Subject: Robot to carry our storage shelves

Hello,

We run parts warehouses and want to stop moving loaded shelves with pallet trucks. Please design an autonomous mobile robot with a shelf lift on top: it drives under a standing shelf, raises it, carries it and sets it down. We need 300 a year.

A loaded shelf weighs up to 1,250 kg. Its centre of mass can lie 100 mm off the middle of the robot and 1,000 mm above the floor. The underside is a flat, stiff steel frame 440 mm above the floor, with 1,000 mm clear between the legs. The feet must be carried at least 50 mm off the floor. The robot may be at most 1,550 mm long and weigh at most 450 kg empty.

It drives at 1.2 m/s and turns on the spot. Our floors are dry concrete with joints and lips up to 5 mm. It must run 6.75 hours on a charge, on 48 V. Our floor docks give 40 A through two sprung contacts, 110 mm apart across the lane, which reach surfaces 20 to 35 mm above the floor.

People walk in the same aisles. It must detect them on every side, and its stop functions must reach PL d, with the electrics to EN 1175. The electronics and battery need IP52. A fitter must reach both without taking the lift off.

Some robots will carry our other tops instead of the lift. Those have four M12 bolts on a rectangle of 956 x 676 mm.

Your usual works and subcontractors can build it: machining, moulding, castings, sheet metal, printing, welding, extrusion, forging, electronics assembly and all common finishes.

Regards,
Head of Warehouse Engineering

## Design

**What a shelf 100 mm off centre does**

The payload weighs 12.3 kN. I budget 362 kg for the robot, so 1,612 kg or 15.8 kN stands on the floor. With the load at its worst offset, one lifting corner takes about 5 kN, where an even share would be 3.1 kN.

The shelf sets the heights. Lowered, the deck must pass under 440 mm; raised, it must reach 490 mm. I choose 416 and 497 mm, a stroke of 81 mm. The base takes 322 mm, which leaves the lift 94 mm.

**Choices weighed**

| Choice | Option | Working | Result |
|---|---|---|---|
| Lift | Upright screws | 81 stroke + 20 nut + 20 bearing = 121 mm; 88 mm lies between lift floor and lowered deck. A 61 mm stroke from 429 mm would just fit | too tall, or only 11 mm under the shelf |
| | Scissor, 700 mm arms | pins 50 mm apart in height when lowered: 12.75 x 700/50 = 179 kN thrust | too much force |
| | Two cranks pushed by flat-lying actuators | 4.7 kN each | chosen |
| Drive | Rigid axle between rigid castors | a 5 mm hollow leaves the wheels hanging | no grip |
| | Sprung drive wheels | loaded braking takes 2.3 kN, so 4.5 kN of spring at a friction of 0.5; the empty robot weighs 3.6 kN | lifts itself |
| | Drive wheel and front castor on one rocking arm | wheels carry about a third of a centred load | chosen |
| Detection | One scanner in front | blind behind | fails |
| | Two, on opposite corners | 275° each, together all round | chosen for the robot without a shelf |

**Cranks in a 94 mm box**

A crank at each end raises the carriage through two pairs of links. Two actuators push each crank. The worst leverage is at the bottom, where an actuator moves 0.68 mm for each mm of deck: (12.3 + 0.45)/(4 x 0.68) = 4.7 kN. A load 100 mm toward one end raises that to 5.7 kN. I size for a full load from the bottom; this shelf is met 24 mm higher, at a leverage of 0.75, where the figure is 5.1 kN.

Two actuators on one crank would fight if they ran out of step. Polyurethane bushes in their eyes give 4 kN/mm per actuator. At 0.5 mm out of step the leader would gain about 1 kN, making 6.7 kN against a rating of 6.8 kN, with next to nothing left for friction. So the controller stops all four at 0.25 mm, where the leader is at 6.2 kN. Their screws lock themselves, so the deck holds without power.

The links lean when lowered, so the worst corner puts 6 kN on a link bush: 6,000/(16 x 12) = 31 MPa, which PTFE-lined bronze takes.

Two 40 mm rods guide the deck. Braking at 1.4 m/s² with the load 100 mm to one side puts 1.5 kN on the nearer rod, 115 mm from its bush when raised: 37 MPa in its 36 mm spigot. The rods run down into two wells in the base, since the lift has no depth for them. At the bottom of the stroke the deck's pads stop on the pivot blocks, above the end rails.

**Grip and rocking**

Each arm pivots on a 25 mm pin between a 200 mm drive wheel and a 125 mm twin castor. It rocks from -2.5° to 1.5° between rubber buffers. A 5 mm ridge under the drive wheel uses 0.7°.

- **Speed:** 1.2 m/s is 115 rpm, and 2,870 rpm at the motor through 25:1. The motor is rated for 3,000.
- **Torque:** 2% rolling resistance plus 0.5 m/s² needs 1.1 kN, or 56 N m a wheel. The drive gives 75 N m.
- **Lips:** pushing the leading pair of castors (6.8 kN at worst, in reverse) up 5 mm takes 0.43 x 6.8 = 2.9 kN, or 146 N m a wheel. The peak is 190 N m.
- **Brakes:** 4.5 N m x 25 on two wheels gives 2.25 kN, or 1.4 m/s². With the load high and forward, the rear castors lift only at about 2.3 m/s².

**Plates, skin and 300 a year**

At this volume I cut plate by laser and let slots and half-laps position it for welding. A tube frame would need jigs to place its joints. The carriage does get a welding jig: notched for its cross plates, its 12 x 55 mm beams would keep 35 mm and reach about 540 MPa with the whole load on the deck's middle, if the plates welded in there took no share. S355 yields at 355 MPa. So the beams run through uncut, and the jig holds the cross plates butted against them. Bores that must line up are reamed or bored after welding. Moulds are kept for small shapes that sheet can't take.

| Pieces | Material | Process | What it asks |
|---|---|---|---|
| Chassis plates, 8 mm; lift frame | S355 | laser, weld, powder coat | slots with 0.2 mm play a side |
| Rails | S355 bar | saw, tap | plain lengths |
| Rocking arms, cranks, carriage | S355 | laser, turn, weld, zinc plate | reaming after welding |
| Pivot, link and actuator pins | 42CrMo4 | turn, harden, grind | round shapes |
| Guide rods | 42CrMo4 | turn, grind, hard chrome | masked spigot |
| Top cover, 6 mm | 6061-T6 | laser, countersink, anodise | flat |
| Hatches | 5052-H32 | laser, fold | scan slot folded in |
| Corner covers | S235 walls, S355 lids and shelves | laser, bend, roll, weld | seams bridged by tabs |
| Drawer, filter tray | DX51D | laser, bend | no coating |
| Corner bumpers, camera bezel | ABS | injection moulding | draft |
| Straight bumpers | ABS | extrusion, mitre | one section |
| Light lenses | PC | injection moulding | hidden gate |

Aluminium saves about 31 kg on the top cover against steel of the same thickness.

**Seeing out, keeping dust out**

A slot from 181 to 221 mm runs round the body, and both scanners look out through it at about 200 mm. They hang head down, each levelled by three set screws. Cameras and proximity sensors watch what lies outside that plane.

Most of the electronics fill a drawer in front; the battery, contactors, fuses and 24 V converter share a bay behind. Foam gaskets, 8 mm thick and squeezed to 5 mm, seal the front and rear hatches. A fan draws air through a filter mat under the floor, and a baffle sends it through the drawer. The motor bay, wheel wells and lift stay open, so the drives, actuators and lift controller there are sealed ones. The buttons, status bands and proximity sensors sit outside the two bays too, and are bought to IP65 or better; the light boards are cast in clear polyurethane, with the ends of their leads.

**Bought parts and cables**

Gearmotors, actuators, castors, scanners, safety controller and the 47.7 V, 34.2 Ah battery are bought. All leads to the drawer lie in one harness on two folding arms, which follow the 300 mm of travel. The lift connects by four plugs, each coded for its own socket. A stop opens two contactors in series, cuts the drives' torque and closes both brakes.

Set on the lift's outer wall, its two stop buttons would stand 21 mm beyond the bumpers and be struck first. Pockets sink them by 24 mm. They end 3 mm behind the bumpers, yet 7 mm proud of the wall, so a flat hand still presses them through their 5 mm of travel. Behind them, 8 mm stay free to the deck's skirt.

**Assembly and service**

1. Weld, ream and coat the chassis; fit floor units, rear castors, corner covers and battery.
2. Slide in the finished drawer and latch on the rear hatch.
3. Raise the rocking arms from below and pin them.
4. Screw on the top cover, then fit the side hatches.
5. Bolt on the finished lift, lock its plugs, then screw on the deck.

For service, the drawer pulls out and the battery leaves through the rear hatch, with the lift in place.

**Check against the brief**

| Target | Verdict |
|---|---|
| 1,250 kg, 100 mm off centre | to be proof-tested; before friction the actuators are at 6.2 of 6.8 kN from the bottom, and at 5.6 kN where this shelf is met |
| Under a shelf at 440 mm, between legs 1,000 mm apart | met: 416 mm high, 910 mm wide |
| Feet 50 mm up | met: 57 mm |
| Length 1,550 mm | met: 1,350 mm over the bumpers |
| 450 kg empty | 362 kg budgeted; the parts add up to an estimated 402 kg, which puts 2.5% more on the floor than reckoned here and turns no verdict; to be weighed |
| 1.2 m/s, turning on the spot | met at the motors' rated speed, with 4% in hand; to be tested on a low battery |
| 5 mm lips | met on torque; from a standstill in reverse it needs a friction of about 0.6, to be tested; where it slips, the controller makes it back off and take a run |
| 6.75 hours at 48 V | missed if it drives loaded without pause: 1,631 Wh allows 242 W on average, and rolling at 2% takes 0.32 kN x 1.2 m/s = 380 W; the battery must hold 380 x 6.75 = 2,565 Wh plus losses and electronics, which costs weight and a new layout of the rear bay, where its fit is still to be shown; to be tested on the real duty |
| Dock contacts | met: 110 mm apart, 28 mm up |
| People detected on every side | missed while it carries a shelf: the scanners' fields overlap all round, but the shelf's legs shade them; the other two corners need a scanner too, for which the control panel must leave the rear left one; its new place and any shade left have to be worked out |
| IP52 | to be tested for the two bays and the cast light boards; the buttons, status bands and proximity sensors outside the bays are bought to IP65 or better |
| PL d, EN 1175 | to be tested and certified |
| Access with the lift on | met for drawer and battery; to be tried for the contactors, which lie up to 390 mm in, beside the battery |
| M12 on 956 x 676 mm | met: threads 478 mm fore and aft of the middle, 338 mm to each side |
| 300 a year | processes chosen for it; not costed |

Weak spots, still open:

- The actuators have little margin with an off-centre load and a lagging partner. Friction in the pivots, not counted here, may take them past their rating. Whether they keep step within 0.25 mm, and whether friction stays within the 0.6 kN left, is to be tested; if not, the lift needs stronger actuators.
- The carriage relies on the shelf's stiff frame. The whole load set on the deck's middle would put 232 MPa in the uncut beams, of the 355 MPa at which they yield. Set 100 mm to one side, it would put 76% on one beam: 354 MPa, with nothing left. So the frame must bear on the deck's ends; how far it sags under load is to be asked of the buyer, and if it bears in the middle, the beams must be deeper or thicker.
- The chassis stands on two pivots and two rear castors, so a twisted floor is taken up only by treads and flex. How much weight a drive wheel loses with a 5 mm lip under one rear castor has to be worked out from the chassis's stiffness; if its grip goes, the rear castors need a rocking beam.
- Full braking needs a friction of about 0.43 with a centred load, and more with the load toward the rear, which a wet floor may not give. So I have the scanners' fields set by the stopping distance measured in that case and in reverse, where braking takes weight off the drive wheels.

**Hidden people and a short battery**

The model that follows doesn't have the two further scanners or the larger battery yet. Both hold up its release, as do the scanners' fields and the open points on actuators, beams and chassis twist; the actuators' step limit and the run at a lip are settings for the trials.

design.py (build123d, millimetres) builds the pieces and their assembly, and ends with product, the parts list, where each made piece names the folder of its shop programs. Its other words: bodies: what moves as one, the first standing still; joins: how the copies of a body hold; joints: a tree, each at 0 in the pose drawn; stops: copies that meet at the end of a range; loops: pins that close a linkage; couples: gears, screws, belts and cables; followers: pushed along until they touch; rolls: how it runs on the floor; cables: drawn only; order: each copy with the way it comes from, and how far; show: about six seconds of the product at work; along: threaded on before the wire is fixed; carries: the load of its use; yearly: how many are made in a year; spec: the ratings, loads, sizes and flows of such a product; drives: what moves each axis; tools: tool points with their payload. Part 1 of 5:

FILE: design.py
"""MiR1350 autonomous mobile robot with its Shelf Lift. The front is at -x, the robot's left at -y; the deck is drawn raised."""

import math

from build123d import *


# ---- Skin of the base. X and Y sizes are half sizes, from the robot's middle; Z sizes are heights over the floor
COVER_X, COVER_Y, COVER_R = 652, 432, 55
HATCH_X, HATCH_Y = 621, 407
CORNER_END_X, CORNER_END_Y = 422, 252  # where a corner cover turns in toward the hatches
HATCH_END_X, HATCH_END_Y = 391, 229
SKIN, SEAM = 2, 1
COVER_BOTTOM, SLOT_BOTTOM, SLOT_TOP, COVER_TOP = 46, 181, 221, 310
SLOT_X, SLOT_Y = 570, 360  # back walls of the scan slot
EAR_X, EAR_Y = 450, 300  # the back walls run on into the corners
HATCH_LIP, HATCH_TOP = 16, 290  # the hatches pass under the bumpers
LATCH_X, LATCH_Y, LATCH_Z, LATCH_D = 327, 170, 201, 27
KEEPER_Y, KEEPER_H, HATCH_PIN_Y, HATCH_PIN_HOLE, CAM_PLAY, CAM_L, CAM_T = 186, 26, 208, 10, 0.1, 28, 3  # the latches of drawer and rear hatch
LOW_LATCH_Z = 90  # a second pair of latches holds the rear hatch's lower edge
GASKET_W, GASKET_T, GASKET_GAP, LINTEL, SILL_W = 6, 8, 5, (30, 4), 30  # foam round both end hatches, squeezed by a third
RIB_Y, RIB_T, RIB_Z, RIB_TIP, RIB_BACK = 153, 3, (58, 280), 16, 14  # ribs inside the end hatches
STAY_SCREW_X, STAY_SCREW_Z = (548, 488), 165  # two stays hold the front hatch square to the drawer
LID_GAP, LID_TAB, LID_TAB_X, LID_TAB_Y = 0.6, 12, 495, 320  # the seam round the corner covers' lids, and the tabs that bridge it
BUMPER_W, BUMPER_BOTTOM, BUMPER_TOP, BUMPER_R, BUMPER_WALL, BUMPER_LIP, BUMPER_SETBACK = 23, 291, 319, 12, 3, 15, 2
BASE_TOP, PAD_T, TOP_T = 322, 2, 6
PAD_L, PAD_W, PAD_R, PAD_X, PAD_Y = 130, 90, 8, 560, 362
WELL_L, WELL_W, WELL_Y = 170, 140, 190  # the two top compartments
LIGHT_W, LIGHT_H, LIGHT_R, LIGHT_Z, LIGHT_X, LIGHT_Y = 34, 54, 6, 254, 518, 277
LIGHT_SCREW, LIGHT_POST, BOARD_T = 20, 9, 1.6
STOP_X, STOP_Z, STOP_W, STOP_H, STOP_D, STOP_BOX_Y = 449, 259, 38, 54, 33, 402
PANEL_WINDOW, PANEL_BOTTOM, PANEL_TOP = 59, 234, 282
PANEL_SETBACK, PANEL_W, PANEL_T, BUTTON_PITCH = 50, 94, 3, (30, 26)
SCANNER_X, SCANNER_Y, SCANNER_D, SCANNER_BACK, SCANNER_TOP = 586, 366, 100, 55, 308
BEZEL_W, BEZEL_BOTTOM, BEZEL_DEPTH, BEZEL_WALL, POCKET_BLEND = 105, 66, 34, 2.5, 2  # the camera pockets are a moulding let into the folded hatch
POCKET_TOP_Y, POCKET_BOTTOM_Y, POCKET_BOTTOM, POCKET_DEPTH, POCKET_RIDGE, POCKET_FLOOR, CAMERA_YAW = 96, 70, 72, 25, 3, 10, 30
CAMERA_Z, CAMERA_DEPTH, CAMERA_L, CAMERA_W = 127, 10, 90, 25
CAMERA_PITCH, WING, BEZEL_POST_Z, MOUNT_SCREWS = 45, 66, (112, 156), [(-12, 135), (12, 135)]
ANTENNA_AT, PLUG_HOLE = (97, 92), (98, 160, 26)
SIDE_BAND, END_BAND, BAND_SETBACK = (20, 10), (12, 5), 5
BAND_LEAD, BAND_HOLE, BAND_PLUG_RUN = (300, 185, 138), 10, 24
SENSOR_X, SENSOR_Y, SENSOR_Z, SENSOR_TILT, SENSOR_DEPTH, SENSOR = 440, 264, 42, 17, 13, (14, 26, 10)  # each beam, 6 wide and spreading 10 degrees a side, clears the covers' edge by 2 and meets the floor 120 outside it

# ---- Chassis
PLATE, FLOOR_T, SLOT_PLAY, LEAD_IN, COVER_HOLE = 8, 4, 0.2, 0.5, 6.6
BAY_Y, TAB, TAB_Z = 222, 24, 262
TIE_X, TIE_Y, TIE_EDGE, TIE_Z = 605, 397, 8, (66, 272)  # screws through the corner covers' return flanges
RAIL_X, CROSS_X, RAIL_W, RAIL_H, RAIL_Y, STRAP_T = 478, 160, 40, 25, 388, 10
BULKHEAD_X, HALF_LAP_Z, BAY_ROOF, OUTER_BOTTOM, POST_LAP = (-215, 144), 170, 262, 185, 10
WALL_X, FRAME_WINDOW = -96, (410, 218, 20)  # the drive wall and the rear bulkhead shut the electronics off from the open motor bay
TOP_SCREW_Y, BOLT_Y = (200, 375), 338
FLANGE_Y, FLANGE_X, FLANGE_H, FLANGE_SCREW_Y, FLANGE_SCREW_X, FLANGE_SCREW_UP = (262, 314), (495, 555), 19, (275, 301), 525, 11
BRACKET_T, BRACKET_X, BRACKET_Z, BRACKET_SCREW_X, BRACKET_SCREW_Z = 4, (500, 590), (232, 266), (512, 578), 254
CRADLE_W, CRADLE_GAP, CRADLE_TOP, SCANNER_SCREW = 72, 4, 296, (25, 282)
JACKS, PULLS = ((-72, -29), (-72, 29), (-105, 0)), ((-74, -17), (-74, 17), (-94, 0))  # from the scanner's axis: three set screws level it, three screws lock it
CORNER_WINDOW, SIDE_WINDOW, WINDOW_D = (545, 287), (312, 240), 36
CORNER_WAYS, SIDE_WAYS = ((3, 8, -7), (3, -8, -7), (4, 0, -11), (6, -5, 8), (5, 5, 8), (4, -11, 1), (4, 11, 1)), ((3, -6, 0), (3, 6, 0))  # each lead's own hole in a grommet: diameter, along x, up
DRAWER_TRAVEL, ARM_Z, ARM_W, ARM_PIVOT_X, ELBOW_Y, TROUGH, TROUGH_H, ARM_SHOULDER = 300, 180, 44, (-130, -250), -175, (150, 215), 46, 12
TRUNK_Y, TRUNK_Z, ENTRY_WINDOW, ENTRY_AT = 90, 195, (74, 72, 8), (99, 223)
SOCKET_X, SOCKET_Y, SOCKET_Z, SOCKET_T, PLUG_D, PLUG_L = 62, 155, 296, 3, 28, 54
SOCKET_KEYS = {"Stop": 45, "Safety": 135, "Data": 225, "Power": 315}  # each plug fits only its own socket
SLIDE_X, SLIDE_Z, SLIDE_T, SLIDE_SCREW_X, TRAY_SCREW_X = (-560, -240), 108, 13, (-548, -256), (-520, -310)
TRAY_BOTTOM, TRAY_TOP, TRAY_FRONT_Y, TRAY_SCREW = 82, 182, 150, (120, 209)
FAN_AT, FAN_SIZE, FAN_PITCH, OUTLET_Y = (-485, 40), 92, 82.5, -140  # the air comes in and leaves through the front floor
MAT, MAT_ROOM, FILTER_T, FILTER_TONGUE, FILTER_WINDOW = (120, 300, 7), 6, 1, 70, 42  # one mat covers both openings, on a tray that slides out forward
RUNNER_T, RUNNER_W, RUNNER_X, BAFFLE_X, BAFFLE_Y, BAFFLE_H = 1.5, 14, (-585, -420), (-578, -280), -24, 26
CHARGE_X, CHARGE_Y, CHARGE_T, CONTACT_T, CONTACT_PITCH, CHARGE_SCREW, SPACER_D, SPACER_L = -330, 55, 8, 10, 70, (70, 100), 12, 10
BATTERY_X, BATTERY_W, BATTERY_H, BATTERY_SCREW, BATTERY_PLUG_X = (166, 530), 204, 112, (541, 70), 495
SWITCH_X, DISCONNECT_AT, RELEASE_AT, CHARGER_AT = 530, (-168, 94), (-142, 154), (-192, 154)
POWER_BOARD_X, POWER_BOARD, POWER_BOARD_HOLES, STANDOFF = -340, (130, 150), (120, 140), 10
SUPPLY_HEADER, DATA_HEADER, FAN_HEADER, BAND_HEADERS = (54, -46), (-55, -44), (56, 28), ((56, -8), (56, 8), (-56, 20), (-56, -20))
HEADER_Y, LIGHT_HEADER_X, SENSOR_HEADER_X = 66, (46, 34), 14

# ---- Running gear
WHEEL_D, WHEEL_W, WHEEL_Y, RIM_D = 200, 50, 330, 170
WHEEL_PCD, WHEEL_BOLTS, BOSS_D = 84, 6, 50
CASTER_X, CASTER_Y, CASTER_D, CASTER_TRAIL = (-522, 547), 327, 125, 25  # set in far enough to swing 12 clear of the covers
CASTER_H, CASTER_SEAT, CASTER_PITCH, CASTER_PLATE_T = 148, 100, 80, 12
PIVOT_X, PIVOT_Z, PIVOT_D, PIVOT_SEAT = -260, 85, 25, 28  # midway between drive wheel and caster
BOGIE_RANGE, BOGIE_STOPS = (-2.5, 1.5), (-3, 2.2)  # where it meets its buffers, and where steel meets steel
WEB_Y, WEB_T, WEB_R, TAIL_TOP = 260, 20, 73, 125
WEB_NOSE, NOSE_DEPTH, SEAM_END, WELD_LEG = -570, 21, -310, 6  # the web runs on past the caster, above its wheels' swing; the caster's plate is welded to it all round
NOSE_BUFFER, TAIL_BUFFER, BUFFER_SEAT = (40, 15, 8), (25, 10, 6), (50, 56)  # diameter, height, stud
KEEPER_T, KEEPER_PITCH, KEEPER_UP, GROOVE_D = 5, 40, 22, 17
GEARBOX, GEARBOX_PILOT, GEARBOX_PCD, SHAFT_D, KEY, KEYWAY, GEAR_RATIO = 115, 80, 130, 32, (10, 8, 50), 3.3, 25
BEARING_BORE, BEARING_D, BEARING_W, BEARING_Y, RING_PCD, RING_T = 50, 90, 30.2, 282, 101, 4
HUB_FLANGE_Y, HUB_END_Y = (320, 330), (275, 376)
SET_SCREW_Y, SHAFT_END = 337, 345

# ---- Lift
SURROUND_X, SURROUND_Y, SURROUND_R, SURROUND_H = 665, 445, 70, 94
DECK_X, DECK_Y, DECK_R, DECK_TOP, LIFT_T, SKIRT_H, DECK_GAP, EDGE_R = 587, 355, 14, 497, 3, 86, 3, 2
OVERTRAVEL, SKIRT_NOTCH, FOOT_X, FOOT_Y, FLOOR_GAP, BUSHING_D = 2, (20, 7), (-420, 0, 420), 150, 3, 36
END_COVER_Y, END_COVER_SCREW, LIFT_STOP_Z, LIFT_STOP_SINK, LEGEND_D = 365, (645, 290), 372, 24, 60  # sunk so far, the stop buttons end 3 behind the bumpers and 7 outside the surround
LIFT_PAD_X, LIFT_PAD_Y, DECK_HOLES = 510, 190, ((-27, 0), (-8, 34), (-8, -34), (22, 20), (22, -20))
LIFT_PAD, BEAM_T, BEAM_H, CROSS_PLATE_T = (72, 96, 10), 12, 55, 6
CRANK_X, CRANK_Z, CRANK_D, JOURNAL_D, JOURNAL_SEAT, LIFT_ARM, DRIVE_ARM, ARM_SPREAD = 497, 357, 40, 25, 28, 73, 69, 41
LINK_X, LINK_Z, LINK, LINK_PIN, LINK_SEAT, ARM_T = 457, 475, 59, 16, 18, 8
ACTUATOR_Y, ANCHOR_X, ANCHOR_Z, ACTUATOR_PIN, MOTOR_OFFSET, ROD_STROKE = 104, 165, 357, 12, 64, 75
FORK, EYE_W, PIN_FLOAT, FORK_SPACER, FLOOR_TAB_X = 27, 25.5, 1.5, (48.3, 3.6), (110, 340)
EYE_D, EYE_SEAT, EYE_SLEEVE, EYE_SPRING_W = 36, 28, 16, 24  # a polyurethane bush springs each eye of an actuator
FRAME_RAIL_Y, FRAME_RAIL_T, BLOCK_T, BLOCK_SCREW_X, BLOCK_DOWEL, DOWEL_L, BLOCK_SCREW_Z = 235, 10, 20, (459, 399), 12, 28, 352
GUIDE_Y, GUIDE_D, GUIDE_SEAT, GUIDE_BUSH, GUIDE_SPIGOT, SLEEVE_D, CROSS_PLATE_Y = 157, 40, 44, 30, 36, 54, 300  # two rods run down into the base's wells
GUIDE_PLAY, DOWN_SWITCH_X, SWITCH_TRAVEL = 0.08, 300, 6

# ---- Sizes that follow
AXLE_Z = WHEEL_D / 2
TOP_Z = BASE_TOP - PAD_T
RAIL_TOP = TOP_Z - TOP_T
RAIL_BOTTOM = RAIL_TOP - RAIL_H
SIDE_Y = BAY_Y + PLATE  # outer face of a side plate
WING_Y = SLOT_Y - SKIN - PLATE  # inner face of an outer plate
FRAME_X = RAIL_X - RAIL_W / 2 + PLATE  # outer face of an end frame
FLOOR_TOP = COVER_BOTTOM + FLOOR_T
FLOOR_X = HATCH_X - HATCH_LIP - 4
NOSE_X, CHASSIS_X = HATCH_X - SKIN - GASKET_GAP, SLOT_X - SKIN - GASKET_GAP  # the side plates' ends follow the inside of the end hatches
NOSE_Z = (SLOT_BOTTOM - SKIN - GASKET_GAP, SLOT_TOP + SKIN + GASKET_GAP)
LINTEL_Z = RAIL_TOP - LINTEL[0]
CAM_GRIP = SKIN + GASKET_GAP + PLATE + CAM_PLAY
FILTER_AT = (FAN_AT[0], (FAN_AT[1] + OUTLET_Y) / 2)
FILTER_Z = COVER_BOTTOM - MAT_ROOM - FILTER_T  # the underside of the filter tray
LOWER_MIDDLE = (COVER_BOTTOM + SLOT_BOTTOM - SKIN) / 2
TRAY_FLOOR = TRAY_BOTTOM + SKIN
TRAY_Y = BAY_Y - SLIDE_T
CASTER_TOP = CASTER_H + CASTER_PLATE_T
BUFFER_X = (PLATE - FRAME_X + BUFFER_SEAT[0] / 2, BULKHEAD_X[1] - PLATE / 2 - BUFFER_SEAT[0] / 2)
FRONT_BUFFER = (BUFFER_X[0], WEB_Y + 2)
ARM_ELBOW = Vector(sum(ARM_PIVOT_X) / 2, ELBOW_Y)
ARM_L = (Vector(ARM_PIVOT_X[0], TRUNK_Y) - ARM_ELBOW).length
BOSS_L = WING_Y - SIDE_Y - 4.5
LIFT_FLOOR = BASE_TOP + LIFT_T
SURROUND_TOP = BASE_TOP + SURROUND_H
CARRIAGE_TOP = DECK_TOP - LIFT_T
STROKE = DECK_TOP - SURROUND_TOP
BEAM_BOTTOM = CARRIAGE_TOP - BEAM_H
GUIDE_TOP = BASE_TOP + (LIFT_T + GUIDE_BUSH) / 2  # the bush is centred on the floor, which so takes the side load in its own plane
CROSS_PLATE_X = (SLEEVE_D + CROSS_PLATE_T) / 2
SWITCH_TOP = BEAM_BOTTOM - STROKE + SWITCH_TRAVEL / 2  # the lowered carriage presses the plunger halfway in
LINK_GRIP, ACTUATOR_GRIP = BEAM_T + PIN_FLOAT + 2 * ARM_T, FORK + 2 * ARM_T
PITCH = {3: 0.5, 4: 0.7, 5: 0.8, 6: 1, 8: 1.25, 10: 1.5, 12: 1.75}
CLEAR = {3: 3.4, 4: 4.5, 5: 5.5, 6: 6.6, 8: 9, 10: 11, 12: 13.5}
TAP_DRILL = {3: 2.5, 4: 3.3, 5: 4.2, 6: 5, 8: 6.8, 10: 8.5, 12: 10.2}
CLINCH = {4: (5.4, 7.9, 2), 5: (6.4, 8.7, 2), 6: (8.7, 11, 4)}  # self-clinching nuts: hole, outside, height
SIDES = (-1, 1)  # left, right; or front, rear
CORNERS = ((-1, -1), (1, 1), (1, -1), (-1, 1))  # front left and rear right carry the scanners
X, Y, Z = Vector(1, 0, 0), Vector(0, 1, 0), Vector(0, 0, 1)

# Boxed units on mounting flanges: length, width, height, places
UNITS = {
    "Computer": (110, 110, 55, [(-485, -135, TRAY_FLOOR)]),
    "Safety PLC": (100, 90, 95, [(-485, 0, TRAY_FLOOR)]),
    "Safety relay": (100, 30, 80, [(-485, -62.5, TRAY_FLOOR)]),
    "Router": (100, 75, 30, [(-485, 145, TRAY_FLOOR)]),
    "Motor controller": (120, 90, 35, [(POWER_BOARD_X, s * 140, TRAY_FLOOR) for s in SIDES]),
    "Converter": (130, 80, 45, [(372, -168, FLOOR_TOP)]),
    "Inertial sensor": (36, 36, 16, [(395, 165, FLOOR_TOP)]),
    "Contactor": (62, 62, 70, [(x, 165, FLOOR_TOP) for x in (228, 320)]),
    "Fuse box": (100, 90, 45, [(490, 165, FLOOR_TOP)]),
    "Speaker": (80, 80, 50, [(237, -168, FLOOR_TOP)]),
    "Lift controller": (180, 120, 30, [(0, 0, LIFT_FLOOR)]),
}
# Their keyed plugs, from the middle of the top face
PLUG_H = 10
PORTS = {
    "Computer": {"supply": (44, 40), "left drive": (44, -14), "right drive": (44, 14), "board": (44, -40), "router": (30, -40), "inertial": (30, 14), "speaker": (30, -14), "battery": (30, 40),
                 "left camera": (16, -40), "right camera": (16, 40), "lift": (16, 0)},
    "Safety PLC": {"supply": (42, -34), "left drive": (42, -11), "right drive": (42, 11), "contactors": (42, 34), "router": (28, 34), "brakes": (28, -11), "stop 0": (0, -34), "stop 1": (14, 34),
                   "stop 2": (14, -34), "stop 3": (0, 34), "scanner 0": (-20, -11), "scanner 1": (-6, 11), "panel": (-28, -34), "lift stop": (-42, -11), "lift safety": (-42, 11),
                   "left encoder": (14, -11), "right encoder": (14, 11), "relay": (28, -34), "key": (-14, -34), "button": (-42, -34)},
    "Safety relay": {"left brake": (40, -7), "right brake": (40, 7), "left drive": (24, -7), "right drive": (24, 7), "PLC": (-14, 0)},
    "Router": {"computer": (38, 22), "PLC": (38, -22), "supply": (38, 0), "scanner 0": (22, -22), "scanner 1": (22, 22), "left antenna": (-38, -22), "right antenna": (-38, 22)},
    "Motor controller": {"supply": (-48, 0), "safety": (-48, -28), "data": (-48, 28), "motor": (-32, 0), "brake": (-32, -28), "encoder": (-32, 28), "logic": (-16, -14), "logic on": (-16, 14)},
    "Converter": {"supply": (50, -22), "PLC": (50, 24), "computer": (35, 24), "board": (20, 24), "router": (20, -22), "drives": (35, 1), "brakes": (35, -22)},
    "Fuse box": {"from switch": (40, -32), "return": (40, 0), "converter": (15, -32), "to contactors": (-15, 0), "from contactors": (-40, 32), "left drive": (-15, -32),
                 "right drive": (-40, -32), "lift": (-40, 0)},
    "Inertial sensor": {"data": (0, 0)},
    "Speaker": {"data": (-32, -32)},
    "Lift controller": {"Safety": (62, -48), "Data": (-62, 48), "Power": (62, 48), "actuator 0": (-62, -16), "actuator 1": (-62, 16), "actuator 2": (62, 16), "actuator 3": (62, -16),
                        "front switch": (-80, -48), "rear switch": (80, 48)},
}
FINS = {"Computer": -18, "Motor controller": 24, "Converter": -22, "Lift controller": 0}  # the middle of their cooling fins

# The harness to the drawer, by size of lead: its columns (from the harness' middle), the pitch of its rows, and how many leads come from the rear bay, the motor bay and the front bay
HARNESS = {4: ((-19, -13.5, 18.5), 7, (18, 0, 10)), 6: ((-7, 12), 7, (7, 9, 2)), 11: ((2.5,), 14, (2, 2, 0))}
REAR, MIDDLE, FRONT = range(3)
WAYS = {(size, bay): [(columns[k % len(columns)], TRUNK_Z + size // 11 * 4 + pitch * (k // len(columns))) for k in range(sum(counts[:bay]), sum(counts[:bay + 1]))]
        for size, (columns, pitch, counts) in HARNESS.items() for bay in (REAR, MIDDLE, FRONT)}
BESIDE, BESIDE_WAYS = 36, {"lift": (9, 196), "left charge": (8, 208), "right charge": (8, 219), "left brake": (4, 230), "right brake": (4, 238)}  # fixed leads beside it: diameter, height


def polar(r, degrees):
    return r * math.cos(math.radians(degrees)), r * math.sin(math.radians(degrees))


def linkage(drop):
    """The front lift mechanism with the deck lowered by drop: the angles of lift arm, link and actuator from +x, and the actuator's length."""
    dx, dz = CRANK_X - LINK_X, LINK_Z - drop - CRANK_Z
    reach = math.hypot(dx, dz)
    arm = math.degrees(math.atan2(dz, dx) - math.acos((LIFT_ARM**2 + reach**2 - LINK**2) / (2 * LIFT_ARM * reach)))
    tip, pin = polar(LIFT_ARM, arm), polar(DRIVE_ARM, arm + ARM_SPREAD)
    run, rise = pin[0] - CRANK_X + ANCHOR_X, pin[1] + CRANK_Z - ANCHOR_Z
    return arm, math.degrees(math.atan2(dz - tip[1], dx - tip[0])), math.degrees(math.atan2(rise, run)), math.hypot(run, rise)


ARM_UP, LINK_UP, ACTUATOR_UP, EXTENDED = linkage(0)
ARM_DOWN, _, _, RETRACTED = linkage(STROKE)
ARM_OVER, _, _, FULLY_OUT = linkage(-OVERTRAVEL)


def rocked(x, degrees):
    """How far the bogie rises at x when it rocks by that angle."""
    return round((PIVOT_X - x) * math.tan(math.radians(degrees)), 1)


SEAT_Z = (CASTER_TOP + NOSE_BUFFER[1] + rocked(BUFFER_X[0] - NOSE_BUFFER[0] / 2 + 2, BOGIE_RANGE[1]), TAIL_TOP + TAIL_BUFFER[1] + rocked(BUFFER_X[1] + TAIL_BUFFER[0] / 2 - 2, BOGIE_RANGE[0]))


def grid(length, width, x=0, y=0):
    """The four corners of a hole pattern."""
    return [(x + a * length / 2, y + b * width / 2) for a in SIDES for b in SIDES]


def circle_of(pcd, count, start=0):
    return [polar(pcd / 2, start + k * 360 / count) for k in range(count)]


def unit_screws(level):
    """Where the flanges of the boxed units on that floor are screwed down."""
    return [p for length, width, _, places in UNITS.values() for x, y, z in places if z == level for p in grid(length + 12, width - 14, x, y)]


TOP_SCREWS = [(a * RAIL_X, b * y) for a in SIDES for b in SIDES for y in TOP_SCREW_Y] + [(a * CROSS_X, 0) for a in SIDES]
LIFT_BOLTS = grid(2 * RAIL_X, 2 * BOLT_Y)
DECK_SCREWS = [(a * (LIFT_PAD_X + x), b * LIFT_PAD_Y + y) for a, b in CORNERS for x, y in DECK_HOLES]
FRONT_SCREWS = [(s * TRAY_SCREW[0], TRAY_SCREW[1]) for s in SIDES] + MOUNT_SCREWS
CHARGE_SCREWS = grid(2 * CHARGE_SCREW[0], 2 * CHARGE_SCREW[1], CHARGE_X)
SIDE_WINDOWS = [(a * x, z) for a in SIDES for x, z in (CORNER_WINDOW, SIDE_WINDOW)]
SOCKET_SPOTS = [(a * SOCKET_X, s * SOCKET_Y) for s in SIDES for a in SIDES]
DOWN_SWITCH_PITCH = 44
DOWN_SWITCH_SCREWS = [(a * DOWN_SWITCH_X + k * DOWN_SWITCH_PITCH / 2, a * LIFT_PAD_Y) for a in SIDES for k in SIDES]
LUG_REACH = SURROUND_X - SKIN - END_COVER_SCREW[0]
END_FEET, SIDE_FEET = [(END_COVER_SCREW[0], s * FOOT_Y) for s in SIDES], [(x, SURROUND_Y - SKIN - LUG_REACH) for x in FOOT_X]
FOOT_SCREWS = [(a * x, a * y) for a in SIDES for x, y in END_FEET + SIDE_FEET]
ANCHOR_YS = [s * ACTUATOR_Y + k * (FORK + ARM_T) / 2 for s in SIDES for k in SIDES]
BLOCK_DOWEL_X = sum(BLOCK_SCREW_X) / 2


# ---------------------------------------------------------------- Sketches and features


def outline(corners):
    """A face through corners (u, v), or (u, v, radius) where a corner is round."""
    points, ends = [Vector(c[0], c[1]) for c in corners], []
    for k, (corner, p) in enumerate(zip(corners, points)):
        r = corner[2] if len(corner) > 2 else 0
        a, b = (points[k - 1] - p).normalized(), (points[(k + 1) % len(points)] - p).normalized()
        half = math.acos(max(-1, a.dot(b))) / 2
        ends.append((p + a * (r / math.tan(half)), p + (a + b).normalized() * (r / math.sin(half) - r), p + b * (r / math.tan(half))) if r else (p, None, p))
    edges = []
    for (start, middle, end), (following, _, _) in zip(ends, ends[1:] + ends[:1]):
        if middle is not None:
            edges.append(Edge.make_three_point_arc(start, middle, end))
        if (following - end).length > 1e-6:
            edges.append(Edge.make_line(end, following))
    return Face(Wire(edges))


def bent(path, t):
    """The section of a bent sheet whose metal lies left of path; a corner's third number is its inside radius, else one thickness."""
    points, near, far = [Vector(p[0], p[1]) for p in path], [], []
    ways = [(b - a).normalized() for a, b in zip(points, points[1:])]
    for k, p in enumerate(points):
        a, b = ways[max(k - 1, 0)], ways[min(k, len(ways) - 1)]
        q, turn = p + Z.cross(a + b) * (t / (1 + a.dot(b))), a.cross(b).Z
        r = path[k][2] if len(path[k]) > 2 else t
        radii = (0, 0) if abs(turn) < 1e-9 else (r + t, r) if turn > 0 else (r, r + t)
        near.append((p.X, p.Y, radii[0]))
        far.append((q.X, q.Y, radii[1]))
    return outline(near + far[::-1])


def lever(r0, r1, length):
    """The outline round a hub at the origin and an eye on +x."""
    lean = math.degrees(math.acos((r0 - r1) / length))
    (a, b), (c, d) = polar(r0, lean), polar(r1, lean)
    return Face(Wire([Edge.make_three_point_arc((a, b), (-r0, 0), (a, -b)), Edge.make_line((a, -b), (length + c, -d)),
                      Edge.make_three_point_arc((length + c, -d), (length + r1, 0), (length + c, d)), Edge.make_line((length + c, d), (a, b))]))


def mirrored(half):
    """The corners of an outline that is symmetric about u = 0."""
    return half + [(-c[0], *c[1:]) for c in half[::-1]]


def facing(at, way, x_dir=None):
    """A place whose z points that way."""
    return Plane(origin=at, z_dir=way, x_dir=x_dir).location


def block(x0, x1, y0, y1, z0, z1, mode=Mode.ADD):
    with Locations(((x0 + x1) / 2, (y0 + y1) / 2, (z0 + z1) / 2)):
        Box(abs(x1 - x0), abs(y1 - y0), abs(z1 - z0), mode=mode)


def rod(d, length, at=(0, 0, 0), way=Z, mode=Mode.ADD):
    with Locations(facing(at, way)):
        Cylinder(d / 2, length, align=(Align.CENTER, Align.CENTER, Align.MIN), mode=mode)


def holes(d, depth, places, way=-Z):
    with Locations(*[facing(p, way) for p in places]):
        Cylinder(d / 2, depth, align=(Align.CENTER, Align.CENTER, Align.MIN), mode=Mode.SUBTRACT)


def tapped(d, depth, places, way=-Z):
    """Blind threads, drilled three pitches deeper."""
    core, drilled = TAP_DRILL[d] / 2, depth + 3 * PITCH[d]
    section = outline([(0, 0), (d / 2, 0), (d / 2, depth), (core, depth), (core, drilled), (0, drilled + core / math.tan(math.radians(59)))])
    with Locations(*[facing(p, way) for p in places]):
        add(Solid.revolve(Plane.XZ * section, 360, Axis.Z), mode=Mode.SUBTRACT)


def pierce(d, points):
    """Round holes in a sketch."""
    with Locations(*points):
        Circle(d / 2, mode=Mode.SUBTRACT)


def lead_ins(d):
    """Chamfers both mouths of the reamed holes of that diameter."""
    chamfer([e for e in edges().filter_by(GeomType.CIRCLE) if abs(2 * e.radius - d) < 1e-6], LEAD_IN)


def notch(u0, u1, v0, v1, r=0):
    """A rectangular window or notch in a sketch."""
    add(outline([(u0, v0, r), (u1, v0, r), (u1, v1, r), (u0, v1, r)]), mode=Mode.SUBTRACT)


def slot_for(u, v, width, height):
    """Takes a tab of that size."""
    notch(u - width / 2 - SLOT_PLAY, u + width / 2 + SLOT_PLAY, v - height / 2 - SLOT_PLAY, v + height / 2 + SLOT_PLAY)


def grille(u, v):
    """Slots over the round of a fan."""
    for k, length in enumerate((44, 66, 78, 82, 78, 66, 44)):
        with Locations((u, v + (k - 3) * 11)):
            SlotOverall(length, 6, mode=Mode.SUBTRACT)


def keyed_hole():
    """IEC 60947-5-1: 22.5 with a keyway 3.2 wide toward +y."""
    r, half, top = 11.25, 1.6, 13
    y = math.sqrt(r * r - half * half)
    return Face(Wire([Edge.make_three_point_arc((-half, y), (0, -r), (half, y)), Edge.make_line((half, y), (half, top)), Edge.make_line((half, top), (-half, top)), Edge.make_line((-half, top), (-half, y))]))


def flatted(d, flats):
    """A round with two flats, at +y and -y."""
    r, y = d / 2, flats / 2
    x = math.sqrt(r * r - y * y)
    return Face(Wire([Edge.make_three_point_arc((x, -y), (r, 0), (x, y)), Edge.make_line((x, y), (-x, y)), Edge.make_three_point_arc((-x, y), (-r, 0), (-x, -y)), Edge.make_line((-x, -y), (x, -y))]))


def cut_out(face, points):
    with Locations(*points):
        add(face, mode=Mode.SUBTRACT)


def turned(profile):
    """Revolves (radius, z) about z."""
    revolve(Plane.XZ * outline(profile), Axis.Z)


# ---------------------------------------------------------------- Chassis: laser-cut plates, half-lapped and welded


def make_side_plate():
    lip = HATCH_X - BUMPER_LIP - 3
    with BuildPart() as plate:
        with BuildSketch(Plane.XZ):
            add(outline(mirrored([(FLOOR_X, COVER_BOTTOM), (FLOOR_X, FLOOR_TOP), (NOSE_X, FLOOR_TOP), (NOSE_X, NOSE_Z[0], 3), (CHASSIS_X, NOSE_Z[0], GASKET_T + 1),  # the hatch's gasket lies on this edge
                                  (CHASSIS_X, NOSE_Z[1], GASKET_T + 1), (NOSE_X, NOSE_Z[1], 3), (NOSE_X, RAIL_TOP - 6, 4), (lip, RAIL_TOP - 6), (lip, RAIL_TOP)])))
            notch(-WEB_R, WEB_R, 0, AXLE_Z + WEB_R + 5, 20)  # the gearbox rocks in this arch
            notch(-WELL_L / 2 - 5, WELL_L / 2 + 5, SOCKET_Z - SOCKET_T, RAIL_TOP)
            for x, depth in ((-RAIL_X, RAIL_H), (-CROSS_X, STRAP_T), (CROSS_X, RAIL_H), (RAIL_X, RAIL_H)):
                notch(x - RAIL_W / 2 - SLOT_PLAY, x + RAIL_W / 2 + SLOT_PLAY, RAIL_TOP - depth, RAIL_TOP)
            for x, z in [(x, HALF_LAP_Z) for x in BULKHEAD_X] + [(a * (FRAME_X - PLATE / 2), BAY_ROOF) for a in SIDES]:
                notch(x - PLATE / 2 - SLOT_PLAY, x + PLATE / 2 + SLOT_PLAY, z, RAIL_TOP)
            for a, x, z in ((-1, CHASSIS_X, LATCH_Z), (1, CHASSIS_X, LATCH_Z), (1, NOSE_X, LOW_LATCH_Z)):
                notch(a * (x - PLATE), a * NOSE_X, z - KEEPER_H / 2 - SLOT_PLAY, z + KEEPER_H / 2 + SLOT_PLAY)  # for a latch keeper
            pierce(WINDOW_D, SIDE_WINDOWS)
            pierce(COVER_HOLE, [(a * TIE_X, z) for a in SIDES for z in TIE_Z] + [(a * x, BRACKET_SCREW_Z) for a in SIDES for x in BRACKET_SCREW_X])  # at the plain corners the bracket's holes are plugged with sealant
            pierce(PIVOT_D, [(PIVOT_X, PIVOT_Z)])
            pierce(4, [(x, SLIDE_Z) for x in SLIDE_SCREW_X])
            pierce(5, [(a * FLANGE_SCREW_X, z) for a in SIDES for z in (SLOT_BOTTOM + FLANGE_SCREW_UP, SLOT_TOP - FLANGE_SCREW_UP)])
        extrude(amount=PLATE / 2, both=True)
        lead_ins(PIVOT_D)
    return plate.part


def make_outer_plate():
    lug, stay = (PIVOT_X - 45, BULKHEAD_X[0] + PLATE / 2 + 6), HATCH_END_X - PLATE / 2
    with BuildPart() as plate:
        with BuildSketch(Plane.XZ):
            add(outline([(-FRAME_X, RAIL_BOTTOM), (-FRAME_X, OUTER_BOTTOM), (lug[0], OUTER_BOTTOM, 20), (lug[0], PIVOT_Z - 35, 20), (lug[1], PIVOT_Z - 35, 20),
                         (lug[1], OUTER_BOTTOM, 20), (FRAME_X, OUTER_BOTTOM), (FRAME_X, RAIL_BOTTOM)]))
            with Locations((-CROSS_X, RAIL_BOTTOM)):
                Rectangle(RAIL_W, RAIL_H - STRAP_T, align=(Align.CENTER, Align.MIN))  # props the strap
            pierce(WHEEL_D + 34, [(0, AXLE_Z)])
            for x in (*BULKHEAD_X, -stay, stay):
                slot_for(x, TAB_Z, PLATE, TAB)  # for the tabs of bulkheads and corner lugs
            for a in SIDES:
                notch(a * stay - PLATE / 2 - SLOT_PLAY, a * stay + PLATE / 2 + SLOT_PLAY, 0, OUTER_BOTTOM + POST_LAP)  # the corner post is lapped in here
            notch(BULKHEAD_X[1] + 30, LATCH_X - 25, OUTER_BOTTOM + 25, RAIL_BOTTOM - 25, 20)
            pierce(PIVOT_D, [(PIVOT_X, PIVOT_Z)])
            pierce(6, [(a * LATCH_X, LATCH_Z) for a in SIDES] + [(PIVOT_X + a * KEEPER_PITCH / 2, PIVOT_Z + KEEPER_UP) for a in SIDES])
        extrude(amount=PLATE / 2, both=True)
        lead_ins(PIVOT_D)
    return plate.part


def make_corner_post():
    """Hangs from an outer plate and holds the end of a lower corner cover."""
    face, edge, neck = WING_Y + PLATE, HATCH_Y - SKIN - SEAM, SLOT_BOTTOM - 5
    with BuildPart() as post:
        with BuildSketch(Plane.YZ):
            add(outline([(WING_Y - 22, OUTER_BOTTOM + 45, 8), (WING_Y, OUTER_BOTTOM + 45), (WING_Y, OUTER_BOTTOM + POST_LAP), (face, OUTER_BOTTOM + POST_LAP), (face, neck), (face + 20, neck, 8), (edge, TIE_Z[0] + 30, 20),
                         (edge, TIE_Z[0] - 14, 6), (edge - 24, TIE_Z[0] - 14, 6), (WING_Y - 22, OUTER_BOTTOM + 5, 20)]))
            pierce(COVER_HOLE, [(TIE_Y, TIE_Z[0])])
        extrude(amount=PLATE / 2, both=True)
    return post.part


def tab(root, tip):
    """The corners of a tab that goes into an outer plate, upward."""
    return [(root, TAB_Z - TAB / 2), (tip, TAB_Z - TAB / 2), (tip, TAB_Z + TAB / 2), (root, TAB_Z + TAB / 2)]


def make_corner_lug():
    """Holds the end of an upper corner cover."""
    face, edge = WING_Y + PLATE, HATCH_Y - SKIN - SEAM
    with BuildPart() as lug:
        with BuildSketch(Plane.YZ):
            add(outline([(face, TIE_Z[1] - 30), (edge, TIE_Z[1] - 12, 6), (edge, RAIL_BOTTOM - 3, 6), (face, RAIL_BOTTOM - 3), *tab(face, WING_Y + 1)[::-1]]))
            pierce(COVER_HOLE, [(TIE_Y, TIE_Z[1])])
        extrude(amount=PLATE / 2, both=True)
    return lug.part


def bulkhead(bogie_roof, window, at, horns=False):
    """horns: where no rail lies on it, they fill the side plates' slots up to the top cover."""
    width, height, r = window
    top = [(SIDE_Y + PLATE, RAIL_BOTTOM, 4), (SIDE_Y + PLATE, RAIL_TOP), (BAY_Y - PLATE, RAIL_TOP), (BAY_Y - PLATE, RAIL_BOTTOM, 4)] if horns else []
    with BuildPart() as plate:
        with BuildSketch(Plane.YZ):
            add(outline(mirrored([(WEB_Y - 20, COVER_BOTTOM), (WEB_Y - 20, bogie_roof, 5), (WEB_Y + 20, bogie_roof, 5), (WEB_Y + 20, PIVOT_Z, 5), (WING_Y, PIVOT_Z),
                                  *tab(WING_Y, WING_Y + PLATE - 1), (WING_Y, RAIL_BOTTOM), *top])))
            for s in SIDES:
                notch(s * (BAY_Y - SLOT_PLAY), s * (SIDE_Y + SLOT_PLAY), 0, HALF_LAP_Z)
            notch(at[0] - width / 2, at[0] + width / 2, at[1] - height / 2, at[1] + height / 2, r)
        extrude(amount=PLATE / 2, both=True)
    return plate.part


def make_front_bulkhead():
    """A frame inside the front bay: the cable arms swing through it."""
    return bulkhead(CASTER_TOP, FRAME_WINDOW, (0, (COVER_BOTTOM + RAIL_BOTTOM) / 2), horns=True)


def make_rear_bulkhead():
    return bulkhead(TAIL_TOP + rocked(BULKHEAD_X[1] + PLATE / 2, BOGIE_STOPS[0]), ENTRY_WINDOW, ENTRY_AT)  # the roof is the steel stop of the bogie's tail


def make_drive_wall():
    width, height, r = ENTRY_WINDOW
    with BuildPart() as wall:
        with BuildSketch(Plane.YZ):
            add(outline(mirrored([(BAY_Y, FLOOR_TOP), (BAY_Y, RAIL_TOP)])))
            notch(ENTRY_AT[0] - width / 2, ENTRY_AT[0] + width / 2, ENTRY_AT[1] - height / 2, ENTRY_AT[1] + height / 2, r)
        extrude(amount=FLOOR_T)
    return wall.part


def make_buffer_seat():
    with BuildPart() as seat:
        with BuildSketch():
            RectangleRounded(*BUFFER_SEAT, 4)
        extrude(amount=PLATE)
    return seat.part


def make_lintel():
    """Closes the top of an end bay and carries the upper run of its gasket."""
    leg, wall = LINTEL
    with BuildPart() as lintel:
        extrude(Plane.XZ * outline([(0, 0), (leg, 0), (leg, wall), (wall, wall), (wall, leg), (0, leg)]), BAY_Y, both=True)
    return lintel.part


def make_sill():
    with BuildPart() as sill:
        block(NOSE_X - SILL_W, NOSE_X, -BAY_Y, BAY_Y, 0, FLOOR_T)
    return sill.part


def end_frame(wing_bottom):
    with BuildPart() as plate:
        with BuildSketch(Plane.YZ):
            add(outline(mirrored([(SIDE_Y, BAY_ROOF), (SIDE_Y, wing_bottom), (WING_Y, wing_bottom), (WING_Y, RAIL_BOTTOM)])))
            pierce(5, [(s * y, z) for s in SIDES for y in FLANGE_SCREW_Y for z in (SLOT_BOTTOM + FLANGE_SCREW_UP, SLOT_TOP - FLANGE_SCREW_UP)])
        extrude(amount=PLATE / 2, both=True)
    return plate.part


def make_front_frame():
    return end_frame(CASTER_TOP + rocked(-FRAME_X, BOGIE_STOPS[1]))  # the wing is the steel stop of the bogie's nose


def make_rear_frame():
    return end_frame(CASTER_TOP)


def make_end_rail():
    with BuildPart() as rail:
        block(-RAIL_W / 2, RAIL_W / 2, -RAIL_Y, RAIL_Y, -RAIL_H, 0)
        tapped(6, 14, [(0, s * y, 0) for s in SIDES for y in TOP_SCREW_Y])
        holes(12, RAIL_H, [(0, s * BOLT_Y, 0) for s in SIDES])  # M12 for the top module, or for lifting eyes
    return rail.part


def make_middle_rail():
    with BuildPart() as rail:
        block(-RAIL_W / 2, RAIL_W / 2, -RAIL_Y, RAIL_Y, -RAIL_H, 0)
        tapped(6, 14, [(0, 0, 0)])
    return rail.part


def make_strap():
    with BuildPart() as strap:
        block(-RAIL_W / 2, RAIL_W / 2, -RAIL_Y, RAIL_Y, -STRAP_T, 0)
        holes(6, STRAP_T, [(0, 0, 0)])
    return strap.part


def make_front_floor():
    with BuildPart() as floor:
        with BuildSketch():
            add(outline([(-FLOOR_X, -BAY_Y), (BULKHEAD_X[0] - PLATE / 2, -BAY_Y), (BULKHEAD_X[0] - PLATE / 2, BAY_Y), (-FLOOR_X, BAY_Y)]))
            grille(*FAN_AT)
            grille(FAN_AT[0], OUTLET_Y)
            pierce(4, grid(FAN_PITCH, FAN_PITCH, *FAN_AT) + CHARGE_SCREWS)
            for s in SIDES:
                notch(CHARGE_X - 52, CHARGE_X + 52, s * CHARGE_Y - 20, s * CHARGE_Y + 20, 10)  # keeps the terminals clear of the steel
        extrude(amount=FLOOR_T)
    return floor.part


def make_air_baffle():
    """Stands under the drawer between fan and outlet, so that the air goes round by the electronics."""
    with BuildPart() as baffle:
        block(*BAFFLE_X, -FLOOR_T / 2, FLOOR_T / 2, 0, BAFFLE_H)
    return baffle.part


PAN_X, PAN_Y = (size / 2 + FILTER_T + 0.5 for size in MAT[:2])  # half the outside of the filter tray


def make_filter_runner():
    """Welded under the front floor; its foot points to -y."""
    half = (RUNNER_X[1] - RUNNER_X[0]) / 2
    with BuildPart() as runner:
        extrude(Plane.YZ * bent([(RUNNER_T - RUNNER_W, FILTER_Z - RUNNER_T), (RUNNER_T, FILTER_Z - RUNNER_T), (RUNNER_T, COVER_BOTTOM)], RUNNER_T), half, both=True)
    return runner.part


def make_filter_tray():
    """The tab of its tongue stands between the floor's edge and the front hatch's lip: it pulls out, without a tool, once the drawer is open."""
    rim, tab_x, tab_top = MAT_ROOM - 0.5, -FLOOR_X - FILTER_T - FILTER_AT[0], FLOOR_TOP - 0.5 - FILTER_Z
    lug, inner = (FILTER_TONGUE / 2 + 4, PAN_Y - 4), PAN_X - 4
    with BuildPart() as tray:
        extrude(Plane.YZ * bent([(-PAN_Y, rim), (-PAN_Y, 0), (PAN_Y, 0), (PAN_Y, rim)], FILTER_T), inner, both=True)
        extrude(Plane.XZ * bent([(0, 0), (PAN_X, 0), (PAN_X, rim)], FILTER_T), lug[1], both=True)
        for s in SIDES:
            extrude(Plane.XZ.offset(-s * lug[0]) * bent([(-PAN_X, rim), (-PAN_X, 0), (0, 0)], FILTER_T), lug[1] - lug[0], dir=Y * s)
        extrude(Plane.XZ * bent([(tab_x, tab_top), (tab_x, 0), (0, 0)], FILTER_T), FILTER_TONGUE / 2, both=True)
        with BuildSketch():
            with Locations(*[(0, y - FILTER_AT[1]) for y in (FAN_AT[1], OUTLET_Y)]), GridLocations(FILTER_WINDOW + 5, FILTER_WINDOW + 5, 2, 2):
                RectangleRounded(FILTER_WINDOW, FILTER_WINDOW, 4)
            with Locations((tab_x + 22, 0)):
                SlotOverall(46, 20, rotation=90)  # for two fingers
        extrude(amount=FILTER_T, mode=Mode.SUBTRACT)
    return tray.part


def make_middle_floor():
    """Closes the front bay up to the drive wall."""
    with BuildPart() as floor:
        block(BULKHEAD_X[0] + PLATE / 2, WALL_X + FLOOR_T + 6, -BAY_Y, BAY_Y, 0, FLOOR_T)
    return floor.part


def make_rear_floor():
    with BuildPart() as floor:
        with BuildSketch():
            add(outline([(BULKHEAD_X[1] + PLATE / 2, -BAY_Y), (FLOOR_X, -BAY_Y), (FLOOR_X, BAY_Y), (BULKHEAD_X[1] + PLATE / 2, BAY_Y)]))
            with Locations(UNITS["Speaker"][3][0][:2]), GridLocations(0, 10, 1, 5):
                SlotOverall(48, 6, mode=Mode.SUBTRACT)  # the speaker's grille
            pierce(4, unit_screws(FLOOR_TOP))
            pierce(CLINCH[6][0], [(BATTERY_SCREW[0], s * BATTERY_SCREW[1]) for s in SIDES])
        extrude(amount=FLOOR_T)
    return floor.part


def make_rear_caster_plate():
    x, edge = CASTER_X[1], CASTER_SEAT / 2 + 3
    with BuildPart() as plate:
        with BuildSketch():
            add(outline([(FRAME_X - PLATE - 10, SIDE_Y), (SLOT_X, SIDE_Y), (x + edge, CASTER_Y - edge, 10), (x + edge, CASTER_Y + edge, 10), (FRAME_X - PLATE - 10, CASTER_Y + edge, 30)]))
            pierce(8, grid(CASTER_PITCH, CASTER_PITCH, x, CASTER_Y))
        extrude(amount=CASTER_PLATE_T / 2, both=True)
    return plate.part


def make_latch_keeper():
    """Lies in a notch of the side plate."""
    with BuildPart() as keeper:
        with BuildSketch(Plane.YZ):
            add(outline([(KEEPER_Y, -KEEPER_H / 2, 4), (SIDE_Y, -KEEPER_H / 2), (SIDE_Y, KEEPER_H / 2), (KEEPER_Y, KEEPER_H / 2, 4)]))
            pierce(5, [(HATCH_PIN_Y, 0)])  # M5, at the rear for the stud that carries the hatch
        extrude(amount=PLATE, dir=-X)
    return keeper.part


def make_socket_plate():
    with BuildPart() as plate:
        with BuildSketch():
            RectangleRounded(WELL_L + 9, WELL_W, 6)
            cut_out(keyed_hole(), [(a * SOCKET_X, SOCKET_Y - WELL_Y) for a in SIDES])
            pierce(GUIDE_D + 12, [(0, GUIDE_Y - WELL_Y)])  # the lift's guide rod passes, and the well drains
        extrude(amount=SOCKET_T)
    return plate.part


def make_switch_panel():
    with BuildPart() as panel:
        with BuildSketch(Plane.YZ):
            add(outline([(-BAY_Y, FLOOR_TOP), (-BATTERY_W / 2 - 14, FLOOR_TOP), (-BATTERY_W / 2 - 14, TRAY_TOP, 10), (-BAY_Y, TRAY_TOP)]))
            cut_out(keyed_hole(), [DISCONNECT_AT, RELEASE_AT, CHARGER_AT])
        extrude(amount=PANEL_T)
    return panel.part


def make_battery_tray():
    half, front, rear = BATTERY_W / 2 + SKIN + 0.4, BATTERY_X[0] + 4, BATTERY_SCREW[0] + 13  # stop and guides bring the battery to its screws
    with BuildPart() as tray:
        extrude(Plane.YZ.offset(front) * bent([(-half, 60), (-half, 0), (half, 0), (half, 60)], SKIN), rear - front, dir=X)
        extrude(Plane.XZ.offset(half - 15) * bent([(front - 6, 40), (front - 6, 0), (front + 6, 0)], SKIN), 2 * half - 30, dir=Y)
        holes(CLEAR[6], SKIN, [(BATTERY_SCREW[0], s * BATTERY_SCREW[1], SKIN) for s in SIDES])
    return tray.part


def make_charge_block():
    with BuildPart() as insulator:
        with BuildSketch():
            RectangleRounded(2 * CHARGE_SCREW[0] + 30, 2 * CHARGE_SCREW[1] + 30, 12)
            pierce(CLEAR[4], grid(2 * CHARGE_SCREW[0], 2 * CHARGE_SCREW[1]))
            pierce(CLEAR[6], grid(CONTACT_PITCH, 2 * CHARGE_Y))
            pierce(SPACER_D + 0.5, [(0, s * CHARGE_Y) for s in SIDES])  # brass spacers stand 2 proud and carry the current, so that no terminal is clamped through plastic
        extrude(amount=CHARGE_T)
    return insulator.part


def make_charge_contact():
    with BuildPart() as contact:
        with BuildSketch():
            RectangleRounded(CONTACT_PITCH + 50, 50, 10)
            pierce(6, [(a * CONTACT_PITCH / 2, 0) for a in (-1, 0, 1)])
        extrude(amount=CONTACT_T)
    return contact.part

def make_drawer():
    front = -SLOT_X + SKIN
    with BuildPart() as tray:
        extrude(Plane.YZ.offset(SLIDE_X[0]) * bent([(-TRAY_Y, TRAY_TOP), (-TRAY_Y, TRAY_BOTTOM), (TRAY_Y, TRAY_BOTTOM), (TRAY_Y, TRAY_TOP)], SKIN), SLIDE_X[1] - SLIDE_X[0], dir=X)
        extrude(Plane.XZ.offset(TRAY_FRONT_Y) * bent([(front, SLOT_TOP - 2), (front, TRAY_BOTTOM), (SLIDE_X[0] + 5, TRAY_BOTTOM)], SKIN), 2 * TRAY_FRONT_Y, dir=Y)
        back, lip = SLIDE_X[1] + 8, ARM_Z + SKIN  # a tongue at the rear carries the cable arm
        extrude(Plane.XZ.offset(-TRUNK_Y + 25) * bent([(SLIDE_X[1] - 5, TRAY_BOTTOM), (back, TRAY_BOTTOM), (back, lip), (ARM_PIVOT_X[1] - 15, lip)], SKIN), 50, dir=Y)
        holes(CLINCH[6][0], SKIN, [(ARM_PIVOT_X[1], TRUNK_Y, lip)])
        with BuildSketch(Plane.XZ):
            with Locations(*[(x, SLIDE_Z) for x in SLIDE_SCREW_X]):
                Circle(5)  # the slides are screwed to the chassis through these
            with Locations((sum(SLIDE_X) / 2, SLIDE_Z + 36)), GridLocations(28, 0, 10, 1):
                SlotOverall(18, 8)  # vents, which also take cable ties
            with Locations(*[(x, SLIDE_Z) for x in TRAY_SCREW_X]):
                Circle(CLEAR[4] / 2)
            with Locations(*[(-x, STAY_SCREW_Z) for x in STAY_SCREW_X]):
                Circle(CLINCH[5][0] / 2)
        extrude(amount=TRAY_Y, both=True, mode=Mode.SUBTRACT)
        with BuildSketch(Plane.XY.offset(TRAY_BOTTOM)):
            with Locations((FAN_AT[0], FAN_AT[1] + 35)), GridLocations(14, 0, 7, 1):
                SlotOverall(44, 7, rotation=90)  # the fan blows up through these
        extrude(amount=SKIN, mode=Mode.SUBTRACT)
        holes(CLINCH[4][0], SKIN, [(x, y, TRAY_FLOOR) for x, y in unit_screws(TRAY_FLOOR)])
        holes(4.2, SKIN, [(x, y, TRAY_FLOOR) for x, y in grid(*POWER_BOARD_HOLES, POWER_BOARD_X)])
        holes(CLINCH[4][0], SKIN, [(front, y, z) for y, z in FRONT_SCREWS], X)
        holes(5, SKIN, [(front, y, z) for y, z in BEZEL_POSTS], X)
        holes(PLUG_HOLE[2], SKIN, [(front, s * PLUG_HOLE[0], PLUG_HOLE[1]) for s in SIDES], X)  # for the cameras' and antennas' plugs
    return tray.part


def cable_arm(elbow_hole):
    """x runs from the elbow to the end pivot. The harness is strapped into its trough."""
    half = ARM_W / 2 + 2 * SKIN
    with BuildPart() as arm:
        with BuildSketch():
            with Locations((ARM_L / 2, 0)):
                SlotCenterToCenter(ARM_L, ARM_W)
            pierce(elbow_hole, [(0, 0)])
            pierce(ARM_SHOULDER + 0.3, [(ARM_L, 0)])
        extrude(amount=SKIN)
        extrude(Plane.YZ.offset(TROUGH[0]) * bent([(-half, TROUGH_H), (-half, 0), (half, 0), (half, TROUGH_H)], SKIN), TROUGH[1] - TROUGH[0], dir=X)
        with BuildSketch(Plane.XZ), Locations((sum(TROUGH) / 2, TROUGH_H - 10)), GridLocations(32, 0, 2, 1):
            SlotOverall(16, 5)
        extrude(amount=half, both=True, mode=Mode.SUBTRACT)
    return arm.part


def make_inner_cable_arm():
    return cable_arm(CLINCH[6][0])


def make_outer_cable_arm():
    return cable_arm(ARM_SHOULDER + 0.3)


def make_arm_lug():
    with BuildPart() as lug:
        with BuildSketch():
            add(outline([(WALL_X - ARM_PIVOT_X[0], -25), (WALL_X - ARM_PIVOT_X[0], 25), (-18, 25, 15), (-18, -25, 15)]))
            pierce(CLINCH[6][0], [(0, 0)])
        extrude(amount=-FLOOR_T)
    return lug.part


def make_power_board():
    with BuildPart() as board:
        with BuildSketch():
            Rectangle(*POWER_BOARD)
            pierce(3.2, grid(*POWER_BOARD_HOLES))
        extrude(amount=BOARD_T)
    return board.part


# ---------------------------------------------------------------- Skin of the base

CORNER_PATH = [(HATCH_X, HATCH_END_Y), (COVER_X, CORNER_END_Y, 4), (COVER_X, COVER_Y, COVER_R - SKIN), (CORNER_END_X, COVER_Y, 4), (HATCH_END_X, HATCH_Y)]
CORNER_EDGE = [(*c[:2], c[2] + SKIN) if len(c) > 2 else c for c in CORNER_PATH]
JOG_X = HATCH_X + (SIDE_Y - HATCH_END_Y) * (COVER_X - HATCH_X) / (CORNER_END_Y - HATCH_END_Y)
WALL_PATH = [(TIE_X - TIE_EDGE, SIDE_Y), (JOG_X, SIDE_Y), *CORNER_PATH[1:], (HATCH_END_X, TIE_Y - TIE_EDGE)]  # with a return flange at each end


def make_top_cover():
    rear = [(x, -y, *r) for x, y, *r in CORNER_EDGE[::-1]] + CORNER_EDGE
    with BuildPart() as cover:
        with BuildSketch():
            add(outline(mirrored(rear)))
            for s in SIDES:
                notch(-WELL_L / 2, WELL_L / 2, s * WELL_Y - WELL_W / 2, s * WELL_Y + WELL_W / 2, 8)  # the lids come off when the lift goes on
            pierce(CLEAR[12], LIFT_BOLTS)
        extrude(amount=TOP_T)
        with Locations(*[(x, y, TOP_T) for x, y in TOP_SCREWS]):
            CounterSinkHole(CLEAR[6] / 2, 6.75, counter_sink_angle=90)
    return cover.part


def make_top_pad():
    with BuildPart() as pad:
        with BuildSketch():
            RectangleRounded(PAD_L, PAD_W, PAD_R)
        extrude(amount=PAD_T)
    return pad.part
